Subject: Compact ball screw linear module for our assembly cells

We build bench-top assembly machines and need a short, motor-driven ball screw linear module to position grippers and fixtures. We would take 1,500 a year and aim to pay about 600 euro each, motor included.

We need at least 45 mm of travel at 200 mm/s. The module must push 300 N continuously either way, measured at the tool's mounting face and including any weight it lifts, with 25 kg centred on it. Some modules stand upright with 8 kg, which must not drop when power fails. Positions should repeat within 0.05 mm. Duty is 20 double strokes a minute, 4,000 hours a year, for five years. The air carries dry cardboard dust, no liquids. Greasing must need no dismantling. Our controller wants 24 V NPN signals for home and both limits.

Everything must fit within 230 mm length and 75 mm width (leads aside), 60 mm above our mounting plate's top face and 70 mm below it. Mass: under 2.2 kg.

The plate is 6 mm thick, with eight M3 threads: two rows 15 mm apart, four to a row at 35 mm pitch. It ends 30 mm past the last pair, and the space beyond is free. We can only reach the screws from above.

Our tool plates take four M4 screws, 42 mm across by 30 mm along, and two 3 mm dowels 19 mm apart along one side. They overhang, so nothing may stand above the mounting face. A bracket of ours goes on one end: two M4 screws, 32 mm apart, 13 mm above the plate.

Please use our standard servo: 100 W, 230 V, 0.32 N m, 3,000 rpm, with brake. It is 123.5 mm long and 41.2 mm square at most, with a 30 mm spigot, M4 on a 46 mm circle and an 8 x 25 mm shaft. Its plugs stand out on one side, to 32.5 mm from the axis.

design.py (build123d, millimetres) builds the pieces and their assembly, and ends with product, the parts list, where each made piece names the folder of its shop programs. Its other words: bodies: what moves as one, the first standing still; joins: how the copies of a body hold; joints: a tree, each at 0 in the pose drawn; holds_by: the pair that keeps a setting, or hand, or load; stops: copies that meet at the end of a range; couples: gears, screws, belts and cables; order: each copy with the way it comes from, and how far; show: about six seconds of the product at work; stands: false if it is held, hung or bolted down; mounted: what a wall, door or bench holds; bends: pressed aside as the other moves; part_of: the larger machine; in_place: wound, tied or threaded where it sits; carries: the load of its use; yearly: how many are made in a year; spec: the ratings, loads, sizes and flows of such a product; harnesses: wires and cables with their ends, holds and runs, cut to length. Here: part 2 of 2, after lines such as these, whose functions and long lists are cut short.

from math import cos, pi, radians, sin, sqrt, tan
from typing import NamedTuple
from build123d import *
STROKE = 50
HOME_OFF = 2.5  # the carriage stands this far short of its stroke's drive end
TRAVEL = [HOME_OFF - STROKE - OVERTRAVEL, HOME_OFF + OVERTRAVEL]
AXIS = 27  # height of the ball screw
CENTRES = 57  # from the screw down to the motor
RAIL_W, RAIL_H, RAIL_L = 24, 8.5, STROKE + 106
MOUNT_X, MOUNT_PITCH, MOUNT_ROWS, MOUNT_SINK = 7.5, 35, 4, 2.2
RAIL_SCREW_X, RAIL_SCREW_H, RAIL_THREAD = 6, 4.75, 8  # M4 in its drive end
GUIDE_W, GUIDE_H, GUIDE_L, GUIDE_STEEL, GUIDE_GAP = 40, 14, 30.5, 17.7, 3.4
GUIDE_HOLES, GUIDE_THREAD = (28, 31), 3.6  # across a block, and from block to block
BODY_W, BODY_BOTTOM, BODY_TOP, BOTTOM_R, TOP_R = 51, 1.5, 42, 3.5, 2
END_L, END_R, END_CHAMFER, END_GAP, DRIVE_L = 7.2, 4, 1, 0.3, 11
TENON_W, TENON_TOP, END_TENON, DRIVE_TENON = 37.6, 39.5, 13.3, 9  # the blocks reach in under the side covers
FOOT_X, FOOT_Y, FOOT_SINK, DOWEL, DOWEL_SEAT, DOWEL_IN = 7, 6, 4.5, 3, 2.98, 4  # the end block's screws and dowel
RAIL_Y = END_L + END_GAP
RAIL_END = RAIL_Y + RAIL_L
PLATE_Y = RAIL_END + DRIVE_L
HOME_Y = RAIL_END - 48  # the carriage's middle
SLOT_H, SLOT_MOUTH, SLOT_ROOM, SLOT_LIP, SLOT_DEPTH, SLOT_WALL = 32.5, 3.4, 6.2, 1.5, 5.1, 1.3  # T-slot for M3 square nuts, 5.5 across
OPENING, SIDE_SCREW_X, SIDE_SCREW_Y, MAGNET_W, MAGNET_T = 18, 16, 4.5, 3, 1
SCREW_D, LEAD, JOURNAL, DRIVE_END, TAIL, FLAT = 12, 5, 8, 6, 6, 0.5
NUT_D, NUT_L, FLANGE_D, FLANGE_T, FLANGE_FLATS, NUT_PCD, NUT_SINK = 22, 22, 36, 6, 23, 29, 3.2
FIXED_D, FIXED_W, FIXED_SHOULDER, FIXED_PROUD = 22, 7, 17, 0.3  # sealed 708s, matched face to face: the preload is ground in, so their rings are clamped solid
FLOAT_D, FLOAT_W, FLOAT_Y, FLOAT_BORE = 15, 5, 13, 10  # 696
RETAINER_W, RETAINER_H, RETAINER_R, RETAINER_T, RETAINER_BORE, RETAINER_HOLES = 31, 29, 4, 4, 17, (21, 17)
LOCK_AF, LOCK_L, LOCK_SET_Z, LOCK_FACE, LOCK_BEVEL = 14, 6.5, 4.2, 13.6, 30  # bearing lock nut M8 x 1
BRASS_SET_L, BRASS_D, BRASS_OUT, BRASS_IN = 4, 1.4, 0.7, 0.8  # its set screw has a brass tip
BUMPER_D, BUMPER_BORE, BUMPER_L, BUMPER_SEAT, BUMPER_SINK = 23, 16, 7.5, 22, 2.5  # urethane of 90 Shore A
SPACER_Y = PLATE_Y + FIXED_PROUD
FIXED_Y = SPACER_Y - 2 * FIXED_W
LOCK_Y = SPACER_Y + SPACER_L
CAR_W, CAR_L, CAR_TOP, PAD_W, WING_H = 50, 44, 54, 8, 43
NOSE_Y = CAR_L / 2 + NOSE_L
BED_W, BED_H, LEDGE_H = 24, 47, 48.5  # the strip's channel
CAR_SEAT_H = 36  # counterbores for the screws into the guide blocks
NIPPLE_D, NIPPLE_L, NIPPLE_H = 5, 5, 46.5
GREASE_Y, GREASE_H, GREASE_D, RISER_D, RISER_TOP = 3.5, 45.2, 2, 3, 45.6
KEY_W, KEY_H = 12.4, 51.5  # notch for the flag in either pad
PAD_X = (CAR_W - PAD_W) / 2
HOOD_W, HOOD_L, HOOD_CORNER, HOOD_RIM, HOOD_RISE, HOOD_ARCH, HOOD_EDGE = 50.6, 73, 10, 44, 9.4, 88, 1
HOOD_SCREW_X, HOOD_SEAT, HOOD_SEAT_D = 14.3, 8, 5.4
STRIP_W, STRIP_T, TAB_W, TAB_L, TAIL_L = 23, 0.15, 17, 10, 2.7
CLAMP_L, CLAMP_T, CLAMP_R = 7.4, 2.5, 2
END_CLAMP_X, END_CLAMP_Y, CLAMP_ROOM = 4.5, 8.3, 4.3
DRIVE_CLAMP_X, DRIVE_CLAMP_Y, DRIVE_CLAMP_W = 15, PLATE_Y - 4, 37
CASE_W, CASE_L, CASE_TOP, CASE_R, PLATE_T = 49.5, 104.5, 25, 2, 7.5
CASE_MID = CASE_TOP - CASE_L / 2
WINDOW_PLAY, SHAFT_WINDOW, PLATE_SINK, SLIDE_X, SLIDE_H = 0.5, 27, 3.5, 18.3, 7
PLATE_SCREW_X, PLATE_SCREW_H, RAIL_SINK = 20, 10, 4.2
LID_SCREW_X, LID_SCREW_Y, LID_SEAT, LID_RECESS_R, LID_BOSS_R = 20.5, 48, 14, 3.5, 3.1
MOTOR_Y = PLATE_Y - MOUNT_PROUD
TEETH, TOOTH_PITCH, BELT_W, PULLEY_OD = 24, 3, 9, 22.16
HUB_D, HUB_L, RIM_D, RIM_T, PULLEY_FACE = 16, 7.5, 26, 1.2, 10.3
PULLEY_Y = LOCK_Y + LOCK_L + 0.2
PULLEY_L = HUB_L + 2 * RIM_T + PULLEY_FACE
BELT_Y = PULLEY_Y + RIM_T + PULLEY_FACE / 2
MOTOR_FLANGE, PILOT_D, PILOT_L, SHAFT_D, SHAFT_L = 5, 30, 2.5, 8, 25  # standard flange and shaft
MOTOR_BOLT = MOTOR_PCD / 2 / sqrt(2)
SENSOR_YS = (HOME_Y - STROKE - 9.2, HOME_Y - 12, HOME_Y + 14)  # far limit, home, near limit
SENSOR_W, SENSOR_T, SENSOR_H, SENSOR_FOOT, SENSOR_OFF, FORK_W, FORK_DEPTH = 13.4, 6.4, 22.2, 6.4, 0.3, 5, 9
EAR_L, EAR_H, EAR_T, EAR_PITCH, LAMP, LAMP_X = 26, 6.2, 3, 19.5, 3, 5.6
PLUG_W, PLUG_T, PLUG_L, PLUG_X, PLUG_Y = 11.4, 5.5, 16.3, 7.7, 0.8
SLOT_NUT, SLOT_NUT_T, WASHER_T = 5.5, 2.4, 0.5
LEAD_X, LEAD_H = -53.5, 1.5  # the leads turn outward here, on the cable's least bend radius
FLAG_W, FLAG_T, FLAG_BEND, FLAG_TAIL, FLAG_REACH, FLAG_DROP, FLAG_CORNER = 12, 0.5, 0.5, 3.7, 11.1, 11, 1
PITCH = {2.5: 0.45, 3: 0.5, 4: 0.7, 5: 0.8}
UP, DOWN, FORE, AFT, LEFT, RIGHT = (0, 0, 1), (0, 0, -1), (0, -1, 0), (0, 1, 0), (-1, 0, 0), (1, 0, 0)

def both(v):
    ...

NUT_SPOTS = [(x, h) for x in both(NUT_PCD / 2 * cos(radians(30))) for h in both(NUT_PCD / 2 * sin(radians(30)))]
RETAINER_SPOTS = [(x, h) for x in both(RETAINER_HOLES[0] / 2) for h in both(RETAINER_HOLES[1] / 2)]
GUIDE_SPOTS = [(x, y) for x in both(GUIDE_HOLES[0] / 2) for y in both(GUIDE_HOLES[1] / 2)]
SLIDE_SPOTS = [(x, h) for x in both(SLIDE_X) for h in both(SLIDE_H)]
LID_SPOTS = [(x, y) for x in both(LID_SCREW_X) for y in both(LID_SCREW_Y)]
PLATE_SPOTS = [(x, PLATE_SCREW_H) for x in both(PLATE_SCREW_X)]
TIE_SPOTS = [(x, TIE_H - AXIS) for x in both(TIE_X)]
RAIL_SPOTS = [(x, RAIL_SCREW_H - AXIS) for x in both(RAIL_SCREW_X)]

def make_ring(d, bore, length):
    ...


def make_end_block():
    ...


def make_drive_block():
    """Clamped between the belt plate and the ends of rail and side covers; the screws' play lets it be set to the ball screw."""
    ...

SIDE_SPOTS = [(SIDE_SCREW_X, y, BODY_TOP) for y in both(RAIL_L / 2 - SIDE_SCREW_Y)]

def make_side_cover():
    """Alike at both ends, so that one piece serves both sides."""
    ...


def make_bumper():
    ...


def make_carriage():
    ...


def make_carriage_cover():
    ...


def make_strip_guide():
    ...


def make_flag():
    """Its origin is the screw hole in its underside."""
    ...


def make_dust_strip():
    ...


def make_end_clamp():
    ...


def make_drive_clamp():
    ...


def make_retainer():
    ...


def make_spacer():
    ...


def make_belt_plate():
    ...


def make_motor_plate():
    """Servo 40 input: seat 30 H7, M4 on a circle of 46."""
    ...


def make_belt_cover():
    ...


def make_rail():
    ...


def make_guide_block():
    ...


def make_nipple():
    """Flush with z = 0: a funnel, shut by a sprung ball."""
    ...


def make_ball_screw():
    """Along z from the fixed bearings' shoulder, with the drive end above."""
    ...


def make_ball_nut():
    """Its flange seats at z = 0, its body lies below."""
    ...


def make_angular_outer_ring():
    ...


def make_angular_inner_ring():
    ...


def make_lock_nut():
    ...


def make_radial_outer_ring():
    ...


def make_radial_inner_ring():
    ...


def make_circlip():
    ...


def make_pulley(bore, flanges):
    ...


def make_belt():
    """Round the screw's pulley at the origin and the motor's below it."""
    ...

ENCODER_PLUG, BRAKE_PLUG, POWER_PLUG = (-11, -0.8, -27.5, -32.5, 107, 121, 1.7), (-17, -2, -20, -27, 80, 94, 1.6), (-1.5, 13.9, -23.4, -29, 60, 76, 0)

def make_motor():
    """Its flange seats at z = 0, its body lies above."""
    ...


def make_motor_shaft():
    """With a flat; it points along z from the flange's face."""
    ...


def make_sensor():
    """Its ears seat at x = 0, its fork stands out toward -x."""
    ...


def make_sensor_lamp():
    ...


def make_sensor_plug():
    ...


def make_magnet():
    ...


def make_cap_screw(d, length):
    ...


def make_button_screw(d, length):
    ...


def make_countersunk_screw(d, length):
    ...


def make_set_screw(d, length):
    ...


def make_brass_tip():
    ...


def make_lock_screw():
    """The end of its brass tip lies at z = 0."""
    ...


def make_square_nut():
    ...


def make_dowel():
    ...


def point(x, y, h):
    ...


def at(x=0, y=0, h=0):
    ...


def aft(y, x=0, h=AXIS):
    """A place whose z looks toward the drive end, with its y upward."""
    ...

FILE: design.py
def fore(y, x=0, h=AXIS):
    """A place whose z looks toward the far end, with its y upward."""
    return at(x, y, h) * Rot(90, 0, 0)


MOTOR_H = AXIS - CENTRES
EAR_YS = [y + ear for y in SENSOR_YS for ear in both(EAR_PITCH / 2)]

if __name__ == "__main__":
    side, magnet, bumper, guide = make_side_cover(), make_magnet(), make_bumper(), make_guide_block()
    outer, inner = make_angular_outer_ring(), make_angular_inner_ring()
    sensor, lamp, plug = make_sensor(), make_sensor_lamp(), make_sensor_plug()
    m3x10, m3x25, m4x10, m4_set = make_cap_screw(3, 10), make_cap_screw(3, 25), make_cap_screw(4, 10), make_set_screw(4, 4)
    sides = [at(0, RAIL_Y + RAIL_L / 2) * Rot(0, 0, turn) for turn in (0, 180)]
    pair = [aft(FIXED_Y), fore(SPACER_Y)]
    sensors = [at(-BODY_W / 2, y, SLOT_H) for y in SENSOR_YS]
    ears = [at(-BODY_W / 2, y, SLOT_H) * Rot(0, -90, 0) for y in EAR_YS]
    slides = [aft(PLATE_Y + PLATE_T, x, MOTOR_H + h) for x, h in SLIDE_SPOTS]
    hubs = {DRIVE_END: fore(PULLEY_Y + PULLEY_L), SHAFT_D: aft(PULLEY_Y - HUB_L, 0, MOTOR_H)}
    lock = at(0, LOCK_Y + LOCK_SET_Z, AXIS + JOURNAL / 2)
    clamps = [(x, y) for screw_x, y in ((END_CLAMP_X, END_CLAMP_Y), (DRIVE_CLAMP_X, DRIVE_CLAMP_Y)) for x in both(screw_x)]
    assembly = Compound(children=[
        at(0, RAIL_Y) * make_rail(),  # Rail-1
        *[at(0, HOME_Y) * Rot(0, 0, turn) * Pos(0, -GUIDE_HOLES[1] / 2) * guide for turn in (0, 180)],  # Guide block
        at() * make_end_block(),  # End block-1
        at(0, RAIL_END) * make_drive_block(),  # Drive block-1
        *[at(x, RAIL_Y + FOOT_Y, FOOT_SINK) * Rot(180, 0, 0) * m4x10 for x in both(FOOT_X)],  # Block screw
        at(0, RAIL_Y + FOOT_Y, RAIL_H + DOWEL_IN) * Rot(180, 0, 0) * make_dowel(),  # Dowel-1
        aft(END_L + END_TENON - BUMPER_SINK) * bumper,  # Bumper-1
        fore(RAIL_END - DRIVE_TENON + BUMPER_SINK) * bumper,  # Bumper-2
        *[place * side for place in sides],  # Side cover
        *[place * Pos((OPENING + MAGNET_W) / 2, 0, BODY_TOP) * magnet for place in sides],  # Magnet strip
        *[place * Pos(spot) * make_countersunk_screw(3, 8) for place in sides for spot in SIDE_SPOTS],  # Side cover screw
        at(0, HOME_Y) * make_carriage(),  # Carriage-1
        at(CAR_W / 2, HOME_Y + GREASE_Y, NIPPLE_H) * Rot(0, 90, 0) * make_nipple(),  # Grease nipple-1
        *[at(x, HOME_Y + y, CAR_SEAT_H) * m3x25 for x, y in GUIDE_SPOTS],  # Carriage screw
        aft(FIXED_Y) * Rot(0, 0, 180) * make_ball_screw(),  # Ball screw-1
        fore(HOME_Y - NOSE_Y) * make_ball_nut(),  # Ball nut-1
        *[fore(HOME_Y - NOSE_Y - FLANGE_T + NUT_SINK, x, AXIS + h) * make_cap_screw(3, 8) for x, h in NUT_SPOTS],  # Nut screw
        aft(FLOAT_Y) * make_radial_outer_ring(),  # Radial outer ring-1
        aft(FLOAT_Y) * make_radial_inner_ring(),  # Radial inner ring-1
        fore(FLOAT_Y - 0.05) * make_circlip(),  # Circlip-1
        *[place * outer for place in pair],  # Angular outer ring
        *[place * inner for place in pair],  # Angular inner ring
        aft(SPACER_Y) * make_retainer(),  # Bearing retainer-1
        *[aft(SPACER_Y + RETAINER_T, x, AXIS + h) * m3x10 for x, h in RETAINER_SPOTS],  # Retainer screw
        aft(SPACER_Y) * make_spacer(),  # Spacer-1
        aft(LOCK_Y) * make_lock_nut(),  # Lock nut-1
        lock * make_lock_screw(),  # Lock screw-1
        lock * make_brass_tip(),  # Lock screw tip-1
        aft(PLATE_Y) * make_belt_plate(),  # Belt plate-1
        *[aft(PLATE_Y + PLATE_T - PLATE_SINK, x, AXIS + h) * m3x10 for x, h in PLATE_SPOTS],  # Plate screw
        *[aft(PLATE_Y + PLATE_T - PLATE_SINK, x, AXIS + h) * m3x25 for x, h in TIE_SPOTS],  # Tie screw
        *[aft(PLATE_Y + PLATE_T - RAIL_SINK, x, AXIS + h) * make_cap_screw(4, 20) for x, h in RAIL_SPOTS],  # Rail screw
        aft(MOTOR_Y, 0, MOTOR_H) * make_motor_plate(),  # Motor plate-1
        *[place * make_ring(7, 3.2, WASHER_T) for place in slides],  # Washer
        *[place * Pos(0, 0, WASHER_T) * m3x10 for place in slides],  # Tension screw
        fore(MOTOR_Y, 0, MOTOR_H) * make_motor(),  # Servo motor-1
        aft(MOTOR_Y, 0, MOTOR_H) * make_motor_shaft(),  # Motor shaft-1
        *[fore(MOTOR_Y - MOTOR_FLANGE, v, MOTOR_H + v) * m4x10 for v in both(MOTOR_BOLT)],  # Motor screw
        hubs[DRIVE_END] * make_pulley(DRIVE_END, 2),  # Screw pulley-1
        hubs[SHAFT_D] * make_pulley(SHAFT_D, 1),  # Motor pulley-1
        *[hub * Pos(0, 0, HUB_L / 2) * turn * Pos(0, 0, d / 2 - flat + 4) * m4_set for d, hub in hubs.items() for turn, flat in ((Rot(0, 90, 0), FLAT), (Rot(-90, 0, 0), 0))],  # Set screw
        aft(BELT_Y) * make_belt(),  # Belt-1
        aft(PLATE_Y + PLATE_T, 0, AXIS + CASE_MID) * make_belt_cover(),  # Belt cover-1
        *[aft(PLATE_Y + PLATE_T + LID_SEAT, x, AXIS + CASE_MID + y) * make_button_screw(3, 18) for x, y in LID_SPOTS],  # Belt cover screw
        at(0, HOME_Y, BED_H) * make_strip_guide(),  # Strip guide-1
        at() * make_dust_strip(),  # Dust strip-1
        at(0, END_CLAMP_Y, TENON_TOP + STRIP_T) * make_end_clamp(),  # End clamp-1
        at(0, DRIVE_CLAMP_Y, TENON_TOP + STRIP_T) * make_drive_clamp(),  # Drive clamp-1
        *[at(x, y, TENON_TOP + STRIP_T + CLAMP_T) * make_countersunk_screw(2.5, 8) for x, y in clamps],  # Clamp screw
        at(0, HOME_Y, HOOD_RIM) * make_carriage_cover(),  # Carriage cover-1
        *[at(x, HOME_Y, HOOD_RIM + HOOD_SEAT) * make_button_screw(2.5, 8) for x in both(HOOD_SCREW_X)],  # Carriage cover screw
        at(-PAD_X, HOME_Y, KEY_H) * make_flag(),  # Flag-1
        at(-PAD_X, HOME_Y, KEY_H + FLAG_T) * make_button_screw(3, 5),  # Flag screw-1
        *[place * sensor for place in sensors],  # Sensor
        *[place * lamp for place in sensors],  # Sensor lamp
        *[place * plug for place in sensors],  # Sensor plug
        *[place * Pos(0, 0, -SLOT_LIP) * make_square_nut() for place in ears],  # Slot nut
        *[place * Pos(0, 0, EAR_T) * make_ring(6, 3.2, WASHER_T) for place in ears],  # Sensor washer
        *[place * Pos(0, 0, EAR_T + WASHER_T) * make_button_screw(3, 8) for place in ears],  # Sensor screw
    ])


def copies(name, *numbers):
    """Names of the copies from the first to the last number, or the first so many."""
    first, last = (1, *numbers)[-2:]
    return [f"{name}-{k}" for k in range(first, last + 1)]


def put(names, way, travel):
    return {"put": names if isinstance(names, list) else [names], "from": way, "travel": travel}


def made(folder, material, finish, **more):
    return {"folder": folder, "material": material, "finish": finish, **more}


def unit(name, material, finish, grams, **more):
    return {"bought": name, "material": material, "finish": finish, "grams": grams, **more}


def thread(male, d, pitch, start, end):
    return {"male": male, "d": d, "pitch": pitch, "from": start, "to": end}


def lead(name, on, start, way, end, out, run, **conductors):
    """Wires from a unit's plug that go on to the drive or controller."""
    ends = {"unit": {"on": on, "by": "lead", "at": start, "out": way}, "far": {"by": "open", "at": end, "out": out}}
    return {"name": name, "ends": ends, "runs": [run], **conductors}


def cable(kind, d, *cores):
    return [{"kind": kind, "d": d, "from": "unit", "to": "far", "cores": [[net, str(k), str(k), colour, amps] for k, (net, colour, amps) in enumerate(cores, 1)]}]


def sensor_lead(k, y):
    x, y = -BODY_W / 2 - PLUG_X, y + PLUG_Y
    run = {"via": ["unit", 27, point(x, y, LEAD_H), "far"], "dressed": True}
    cables = cable("3x0.08 white sensor cable", 2.4, ("+24V", "brown", 0.04), (f"OUT{k}", "black", 0.1), ("0V", "blue", 0.14))
    return lead(f"Sensor {k}", f"Sensor plug-{k}", point(x, y, SLOT_H - SENSOR_FOOT - PLUG_L), DOWN, point(LEAD_X, y, LEAD_H), RIGHT, run, cables=cables)


def motor_lead(name, plug, length=40, aside=(0, 0), sleeved=False, **conductors):
    # It leaves its plug toward the drive end
    left, right, top, bottom, start = plug[:5]
    x, y, h = (left + right) / 2, MOTOR_Y - start, MOTOR_H + (top + bottom) / 2
    run = {"via": ["unit", length + 0.5 * any(aside), "far"], **({"cover": "sleeve"} if sleeved else {})}
    return lead(name, "Servo motor-1", point(x, y, h), AFT, point(x + aside[0], y + length, h + aside[1]), FORE, run, **conductors)


MOTOR_WIRES = [("U", "red", 0.8), ("V", "white", 0.8), ("W", "black", 0.8), ("PE", "green-yellow", 0)]
ALUMINIUM, EXTRUSION, ANODISED, PLATE = "aluminium 6061-T6", "aluminium 6063-T6", "aluminium", "structural steel S355"
GUIDE = f"profile rail wide miniature 12, {RAIL_L} long, holes to drawing, with two short carriages greased from above, each 2.8 kN, static 3.3 kN"
BALL_SCREW = f"ball screw and nut {SCREW_D} x {LEAD}, C7, compact nut with a wiper at its flange only, ends to drawing, 3.8 kN"
ANGULAR = "angular contact bearing 708 2RS, 8 x 22 x 7, 25 deg, sealed, in a matched pair DF with light preload"
BRASS_SET = "set screw with brass tip M3 x 4, socket 1.5"
SERVO = "AC servo motor 40 flange, 0.1 kW, 3000 rpm, 230 V, with encoder, 24 V brake, two-hole flange and flatted shaft"
FORK = "fork photoelectric sensor, slot 5 x 9, NPN 24 V 35 mA, with indicator LED and plug"
TURNS = sorted(-360 * y / LEAD for y in TRAVEL)


def pulley(bore, flanges):
    screws = [thread(False, 4, PITCH[4], [u * (bore / 2 - 1), v * (bore / 2 - 1), HUB_L / 2], [u * HUB_D / 2, v * HUB_D / 2, HUB_L / 2]) for u, v in ((1, 0), (0, 1))]
    return unit(f"timing pulley HTD 3M, {TEETH} teeth, {BELT_W} mm belt, bore {bore}, {flanges}", "aluminium 6061", "aluminium", 15, threads=screws)


product = {
    "name": "Ball screw linear module",
    "yearly": 1500,
    "pieces": {
        "End block": made("end_block", ALUMINIUM, ANODISED),
        "Drive block": made("drive_block", ALUMINIUM, ANODISED),
        "Side cover": made("side_cover", EXTRUSION, ANODISED),
        "Carriage": made("carriage", EXTRUSION, ANODISED),
        "Belt plate": made("belt_plate", ALUMINIUM, ANODISED),
        "Motor plate": made("motor_plate", ALUMINIUM, ANODISED),
        "Belt cover": made("belt_cover", "ABS", "white plastic"),
        "Carriage cover": made("carriage_cover", "acetal (POM)", "grey plastic"),
        "Strip guide": made("strip_guide", "acetal (POM)", "white plastic"),
        "Dust strip": made("dust_strip", "stainless spring steel 301", "stainless steel", flexible=True),
        "End clamp": made("end_clamp", PLATE, "zinc steel"),
        "Drive clamp": made("drive_clamp", PLATE, "zinc steel"),
        "Flag": made("flag", "steel DC01", "zinc steel"),
        "Bearing retainer": made("bearing_retainer", PLATE, "blackened steel"),
        "Spacer": made("spacer", "free-cutting steel 11SMnPb30", "blackened steel"),
        "Bumper": made("bumper", "rubber PU", "#c8902c rubber"),
        "Rail": unit(GUIDE, "bearing steel", "ground steel", 230, threads=[
            thread(False, 4, PITCH[4], [x, RAIL_L, RAIL_SCREW_H], [x, RAIL_L - RAIL_THREAD, RAIL_SCREW_H]) for x in both(RAIL_SCREW_X)]),
        "Guide block": unit(GUIDE, "bearing steel", "ground steel", 45, threads=[
            thread(False, 3, PITCH[3], [x, 0, GUIDE_H], [x, 0, GUIDE_H - GUIDE_THREAD]) for x in both(GUIDE_HOLES[0] / 2)]),
        "Grease nipple": unit(f"flush drive-in grease nipple {NIPPLE_D} x {NIPPLE_L}, funnel with ball check", "brass", "brass", 0.5),
        "Ball screw": unit(BALL_SCREW, "bearing steel", "bright steel", 125, threads=[
            thread(True, SCREW_D, LEAD, [0, 0, FLOAT_Y + FLOAT_W + 1 - FIXED_Y], [0, 0, 0]), thread(True, JOURNAL, 1, [0, 0, LOCK_Y - FIXED_Y + 0.5], [0, 0, PULLEY_Y - FIXED_Y])]),
        "Ball nut": unit(BALL_SCREW, "bearing steel", "grey steel", 70, threads=[thread(False, SCREW_D, LEAD, [0, 0, -NUT_L], [0, 0, FLANGE_T])]),
        "Angular outer ring": unit(ANGULAR, "bearing steel 100Cr6", "ground steel", 6),
        "Angular inner ring": unit(ANGULAR, "bearing steel 100Cr6", "ground steel", 6),
        "Lock nut": unit(f"bearing lock nut M8 x 1, {LOCK_AF} across flats x {LOCK_L}, cross-tapped M3", "steel C45", "blackened steel", 6, threads=[
            thread(False, JOURNAL, 1, [0, 0, 0], [0, 0, LOCK_L]), thread(False, 3, PITCH[3], [0, JOURNAL / 2, LOCK_SET_Z], [0, LOCK_AF / 2, LOCK_SET_Z])]),
        "Lock screw": unit(BRASS_SET, "steel, 45H", "black steel", 0.12, threads=[thread(True, 3, PITCH[3], [0, 0, BRASS_OUT], [0, 0, BRASS_SET_L])]),
        "Lock screw tip": unit(BRASS_SET, "brass", "brass", 0.02),
        "Radial outer ring": {"bought": "BEARING 696"},
        "Radial inner ring": {"bought": "BEARING 696"},
        "Circlip": unit("shaft circlip DIN 471 6 x 0.7, groove 5.7 x 0.8", "spring steel", "blackened spring steel", 0.14, flexible=True),
        "Servo motor": unit(SERVO, "aluminium and steel", "white paint", 735),
        "Motor shaft": unit(SERVO, "steel C45", "steel", 35),
        "Screw pulley": pulley(DRIVE_END, "two flanges"),
        "Motor pulley": pulley(SHAFT_D, "one flange"),  # the belt slides off its open side
        "Belt": unit(f"timing belt round-tooth 3 mm, {BELT_W} wide, endless, {2 * CENTRES + TEETH * TOOTH_PITCH} long", "rubber", "black rubber", 4, flexible=True),
        "Magnet strip": unit("flexible ferrite magnet strip 3 x 1", "rubber-bonded ferrite", "black rubber", 1.7),
        "Sensor": unit(FORK, "PBT", "white plastic", 3),
        "Sensor lamp": unit(FORK, "PC", "#f03818 plastic", 0.1),
        "Sensor plug": unit(FORK, "PBT", "white plastic", 1.5),
        "Slot nut": unit("square nut GB/T 39 M3, 5.5 x 2.4", "steel", "zinc steel", 0.45, threads=[thread(False, 3, PITCH[3], [0, 0, 0], [0, 0, -SLOT_NUT_T])]),
        "Sensor washer": unit("small washer ISO 7092 M3, 3.2 x 6 x 0.5", "steel", "zinc steel", 0.08),
        "Dowel": {"bought": "ISO2338 3x12"},
        "Washer": {"bought": "ISO7089 M3"},
        "Block screw": {"bought": "ISO4762 M4x10"},
        "Motor screw": {"bought": "ISO4762 M4x10", "finish": "zinc steel"},
        "Carriage screw": {"bought": "ISO4762 M3x25"},
        "Nut screw": {"bought": "ISO4762 M3x8"},
        "Plate screw": {"bought": "ISO4762 M3x10"},
        "Tension screw": {"bought": "ISO4762 M3x10"},
        "Retainer screw": {"bought": "ISO4762 M3x10"},
        "Tie screw": {"bought": "ISO4762 M3x25"},
        "Rail screw": {"bought": "ISO4762 M4x20"},
        "Side cover screw": {"bought": "ISO10642 M3x8", "finish": "zinc steel"},
        "Clamp screw": {"bought": "ISO10642 M2.5x8", "finish": "zinc steel"},
        "Belt cover screw": {"bought": "ISO7380 M3x18", "finish": "zinc steel"},
        "Carriage cover screw": {"bought": "ISO7380 M2.5x8", "finish": "zinc steel"},
        "Flag screw": {"bought": "ISO7380 M3x5", "finish": "zinc steel"},
        "Sensor screw": {"bought": "ISO7380 M3x8", "finish": "zinc steel"},
        "Set screw": {"bought": "ISO4026 M4x4"},
    },
    "bodies": {
        "frame": ["Rail-1"],
        "carriage": ["Carriage-1", "Grease nipple-1", "Ball nut-1", "Strip guide-1", "Carriage cover-1", "Flag-1", "Flag screw-1",
                     *copies("Guide block", 2), *copies("Carriage screw", 4), *copies("Nut screw", 4), *copies("Carriage cover screw", 2)],
        "screw": ["Ball screw-1", "Radial inner ring-1", "Circlip-1", "Spacer-1", "Lock nut-1", "Lock screw-1", "Lock screw tip-1", "Screw pulley-1",
                  *copies("Angular inner ring", 2), *copies("Set screw", 2)],
        "rotor": ["Motor shaft-1", "Motor pulley-1", *copies("Set screw", 3, 4)],
    },
    # Set, lock, retainer, clamp, flag and carriage cover screws go in with thread locker, which is no join here
    "joins": [
        ["Dowel-1", "End block-1", "press"], ["Grease nipple-1", "Carriage-1", "press"],
        ["Bumper-1", "End block-1", "press"], ["Bumper-2", "Drive block-1", "press"],
        ["Magnet strip-1", "Side cover-1", "glue"], ["Magnet strip-2", "Side cover-2", "glue"],
        ["Circlip-1", "Ball screw-1", "clamp"],
    ],
    "joints": [
        {"name": "motor", "type": "hinge", "on": "frame", "moves": "rotor", "at": point(0, MOTOR_Y, MOTOR_H), "axis": AFT, "range": TURNS,
         "holds_by": ["Servo motor-1", "Motor shaft-1"]},  # the servo when powered, its spring-set brake when not
        {"name": "screw", "type": "hinge", "on": "frame", "moves": "screw", "at": point(0, FIXED_Y + FIXED_W, AXIS), "axis": AFT},
        {"name": "slide", "type": "slide", "on": "frame", "moves": "carriage", "at": point(0, HOME_Y, GUIDE_H), "axis": AFT, "range": TRAVEL},
    ],
    "couples": [
        {"follows": "screw", "drive": "motor", "between": ["Screw pulley-1", "Motor pulley-1"], "belt": "Belt-1"},
        {"follows": "slide", "drive": "screw", "ratio": -LEAD / 360, "between": ["Ball nut-1", "Ball screw-1"]},
    ],
    "stops": [
        {"joint": "slide", "at": TRAVEL[0], "between": ["Ball nut-1", "Bumper-1"]},
        {"joint": "slide", "at": TRAVEL[1], "between": ["Carriage-1", "Bumper-2"]},
    ],
    "bends": [["Dust strip-1", "Strip guide-1"], ["Dust strip-1", "Carriage cover-1"], ["Dust strip-1", "Carriage-1"]],
    "harnesses": [
        *[sensor_lead(k, y) for k, y in enumerate(SENSOR_YS, 1)],
        motor_lead("Motor power", POWER_PLUG, sleeved=True,
                   wires=[[net, f"unit.{k}", f"far.{k}", f"AWG22 {colour} 600 V", amps] for k, (net, colour, amps) in enumerate(MOTOR_WIRES, 1)]),
        motor_lead("Brake", BRAKE_PLUG, 55, (3, -5), cables=cable("2x0.34 cable", 4, ("B1", "red", 0.3), ("B2", "black", 0.3))),
        motor_lead("Encoder", ENCODER_PLUG, cables=cable("4x0.14 screened cable", 4.6, ("+5V", "red", 0.2), ("GND", "black", 0.2), ("DATA+", "blue", 0.02), ("DATA-", "white", 0.02))),
    ],
    "order": [
        {"put": ["Rail-1", *copies("Guide block", 2)]},
        {"group": "carriage", "steps": [{"put": ["Carriage-1"]}, put("Grease nipple-1", RIGHT, 10)]},
        put("@carriage", UP, 20),
        put(copies("Carriage screw", 4), UP, 50),
        put(["Ball screw-1", "Ball nut-1"], FORE, PLATE_Y + 35),
        put(["Radial outer ring-1", "Radial inner ring-1"], FORE, 20),
        put("Circlip-1", FORE, 20),
        {"group": "far end", "steps": [{"put": ["End block-1"]}, put("Bumper-1", AFT, 10)]},
        put("@far end", FORE, 30),
        put("Dowel-1", DOWN, 20),
        put(copies("Block screw", 2), DOWN, 20),
        put(copies("Nut screw", 4), FORE, 15),  # tightened once the nut has found its place near the end block
        {"group": "drive end", "steps": [{"put": ["Drive block-1"]}, put("Bumper-2", FORE, 10)]},
        put("@drive end", AFT, 60),
        put(["Angular outer ring-1", "Angular inner ring-1"], AFT, 50),
        put(["Angular outer ring-2", "Angular inner ring-2"], AFT, 50),
        put("Bearing retainer-1", AFT, 35),
        put(copies("Retainer screw", 4), AFT, 35),
        put("Spacer-1", AFT, 35),
        put("Lock nut-1", AFT, 35),
        put(["Lock screw-1", "Lock screw tip-1"], UP, 30),
        put("Belt plate-1", AFT, 35),
        put(copies("Plate screw", 2), AFT, 35),
        put(copies("Rail screw", 2), AFT, 35),  # tightened with the carriage at the drive end, which centres the drive block
        *[{"group": f"side {k}", "steps": [{"put": [f"Side cover-{k}"]}, put(f"Magnet strip-{k}", UP, 10)]} for k in (1, 2)],
        put("@side 1", RIGHT, 30),
        put("@side 2", LEFT, 30),
        put(copies("Tie screw", 2), AFT, 35),
        put(copies("Side cover screw", 4), UP, 25),
        {"group": "motor", "steps": [
            {"put": ["Servo motor-1", "Motor shaft-1"]}, put("Motor pulley-1", AFT, 25), put("Set screw-3", LEFT, 30), put("Set screw-4", UP, 30), put("Motor plate-1", AFT, 30),
            {"put": ["Motor screw-1"], "path": [[0, -12, 0], [-15, 0, -15]]}, {"put": ["Motor screw-2"], "path": [[0, -12, 0], [15, 0, 15]]}]},
        {"put": ["@motor"], "path": [[0, -30, 0], [0, 0, -60]]},
        put(copies("Washer", 4), AFT, 30),
        put(copies("Tension screw", 4), AFT, 35),
        {"group": "belt drive", "steps": [{"put": ["Screw pulley-1"]}, {"put": ["Belt-1"], "in_place": "wound"}]},  # the endless belt is looped over the loose pulley
        put("@belt drive", AFT, 25),
        put("Set screw-1", RIGHT, 30),
        put("Set screw-2", UP, 15),
        put("Belt cover-1", AFT, 30),
        put(copies("Belt cover screw", 4), AFT, 35),
        put("Strip guide-1", UP, 15),
        put("Dust strip-1", UP, 20),
        put(["End clamp-1", "Drive clamp-1"], UP, 20),
        put(copies("Clamp screw", 4), UP, 25),
        put("Carriage cover-1", UP, 15),
        put(copies("Carriage cover screw", 2), UP, 15),
        *[step for k in (3, 2, 1) for step in (
            put(f"Slot nut-{2 * k}", FORE, RAIL_END), put(f"Slot nut-{2 * k - 1}", FORE, RAIL_END),
            put([f"Sensor-{k}", f"Sensor lamp-{k}", f"Sensor plug-{k}"], LEFT, 20),
            put(copies("Sensor washer", 2 * k - 1, 2 * k), LEFT, 20), put(copies("Sensor screw", 2 * k - 1, 2 * k), LEFT, 20))],
        put("Flag-1", UP, 20),
        put("Flag screw-1", UP, 15),
    ],
    "show": [{"light": True, "seconds": 0.5}, *[{"move": {"motor": -360 * y / LEAD}, "seconds": 2.7} for y in (HOME_OFF - STROKE, HOME_OFF)]],
    "stands": False,
    "part_of": "assembly machine",  # its frame earths the body through the bare rail; the motor has its own earth wire
    "mounted": ["Rail-1"],
    "carries": [{"on": ["Carriage-1"], "newtons": 300}],
    "spec": {
        "size": [65, 207.5, 116.5],
        "grams": 1900,
        "volts": 230,
        "watts": 100,
        "work": [{"drive": "motor", "by": "motor", "out": "slide", "travel": STROKE, "newtons": 340, "rated": 320}],
        "loads": [{"on": "Carriage-1", "newtons": 340, "way": AFT, "at": point(0, HOME_Y, CAR_TOP)}],
        "mates": [["Motor plate-1", "servo 40 input", point(0, MOTOR_Y, MOTOR_H), FORE], ["Rail-1", f"holes {2 * MOUNT_X:g}"], ["Carriage-1", "M4"], ["End block-1", "M4"]],
    },
}
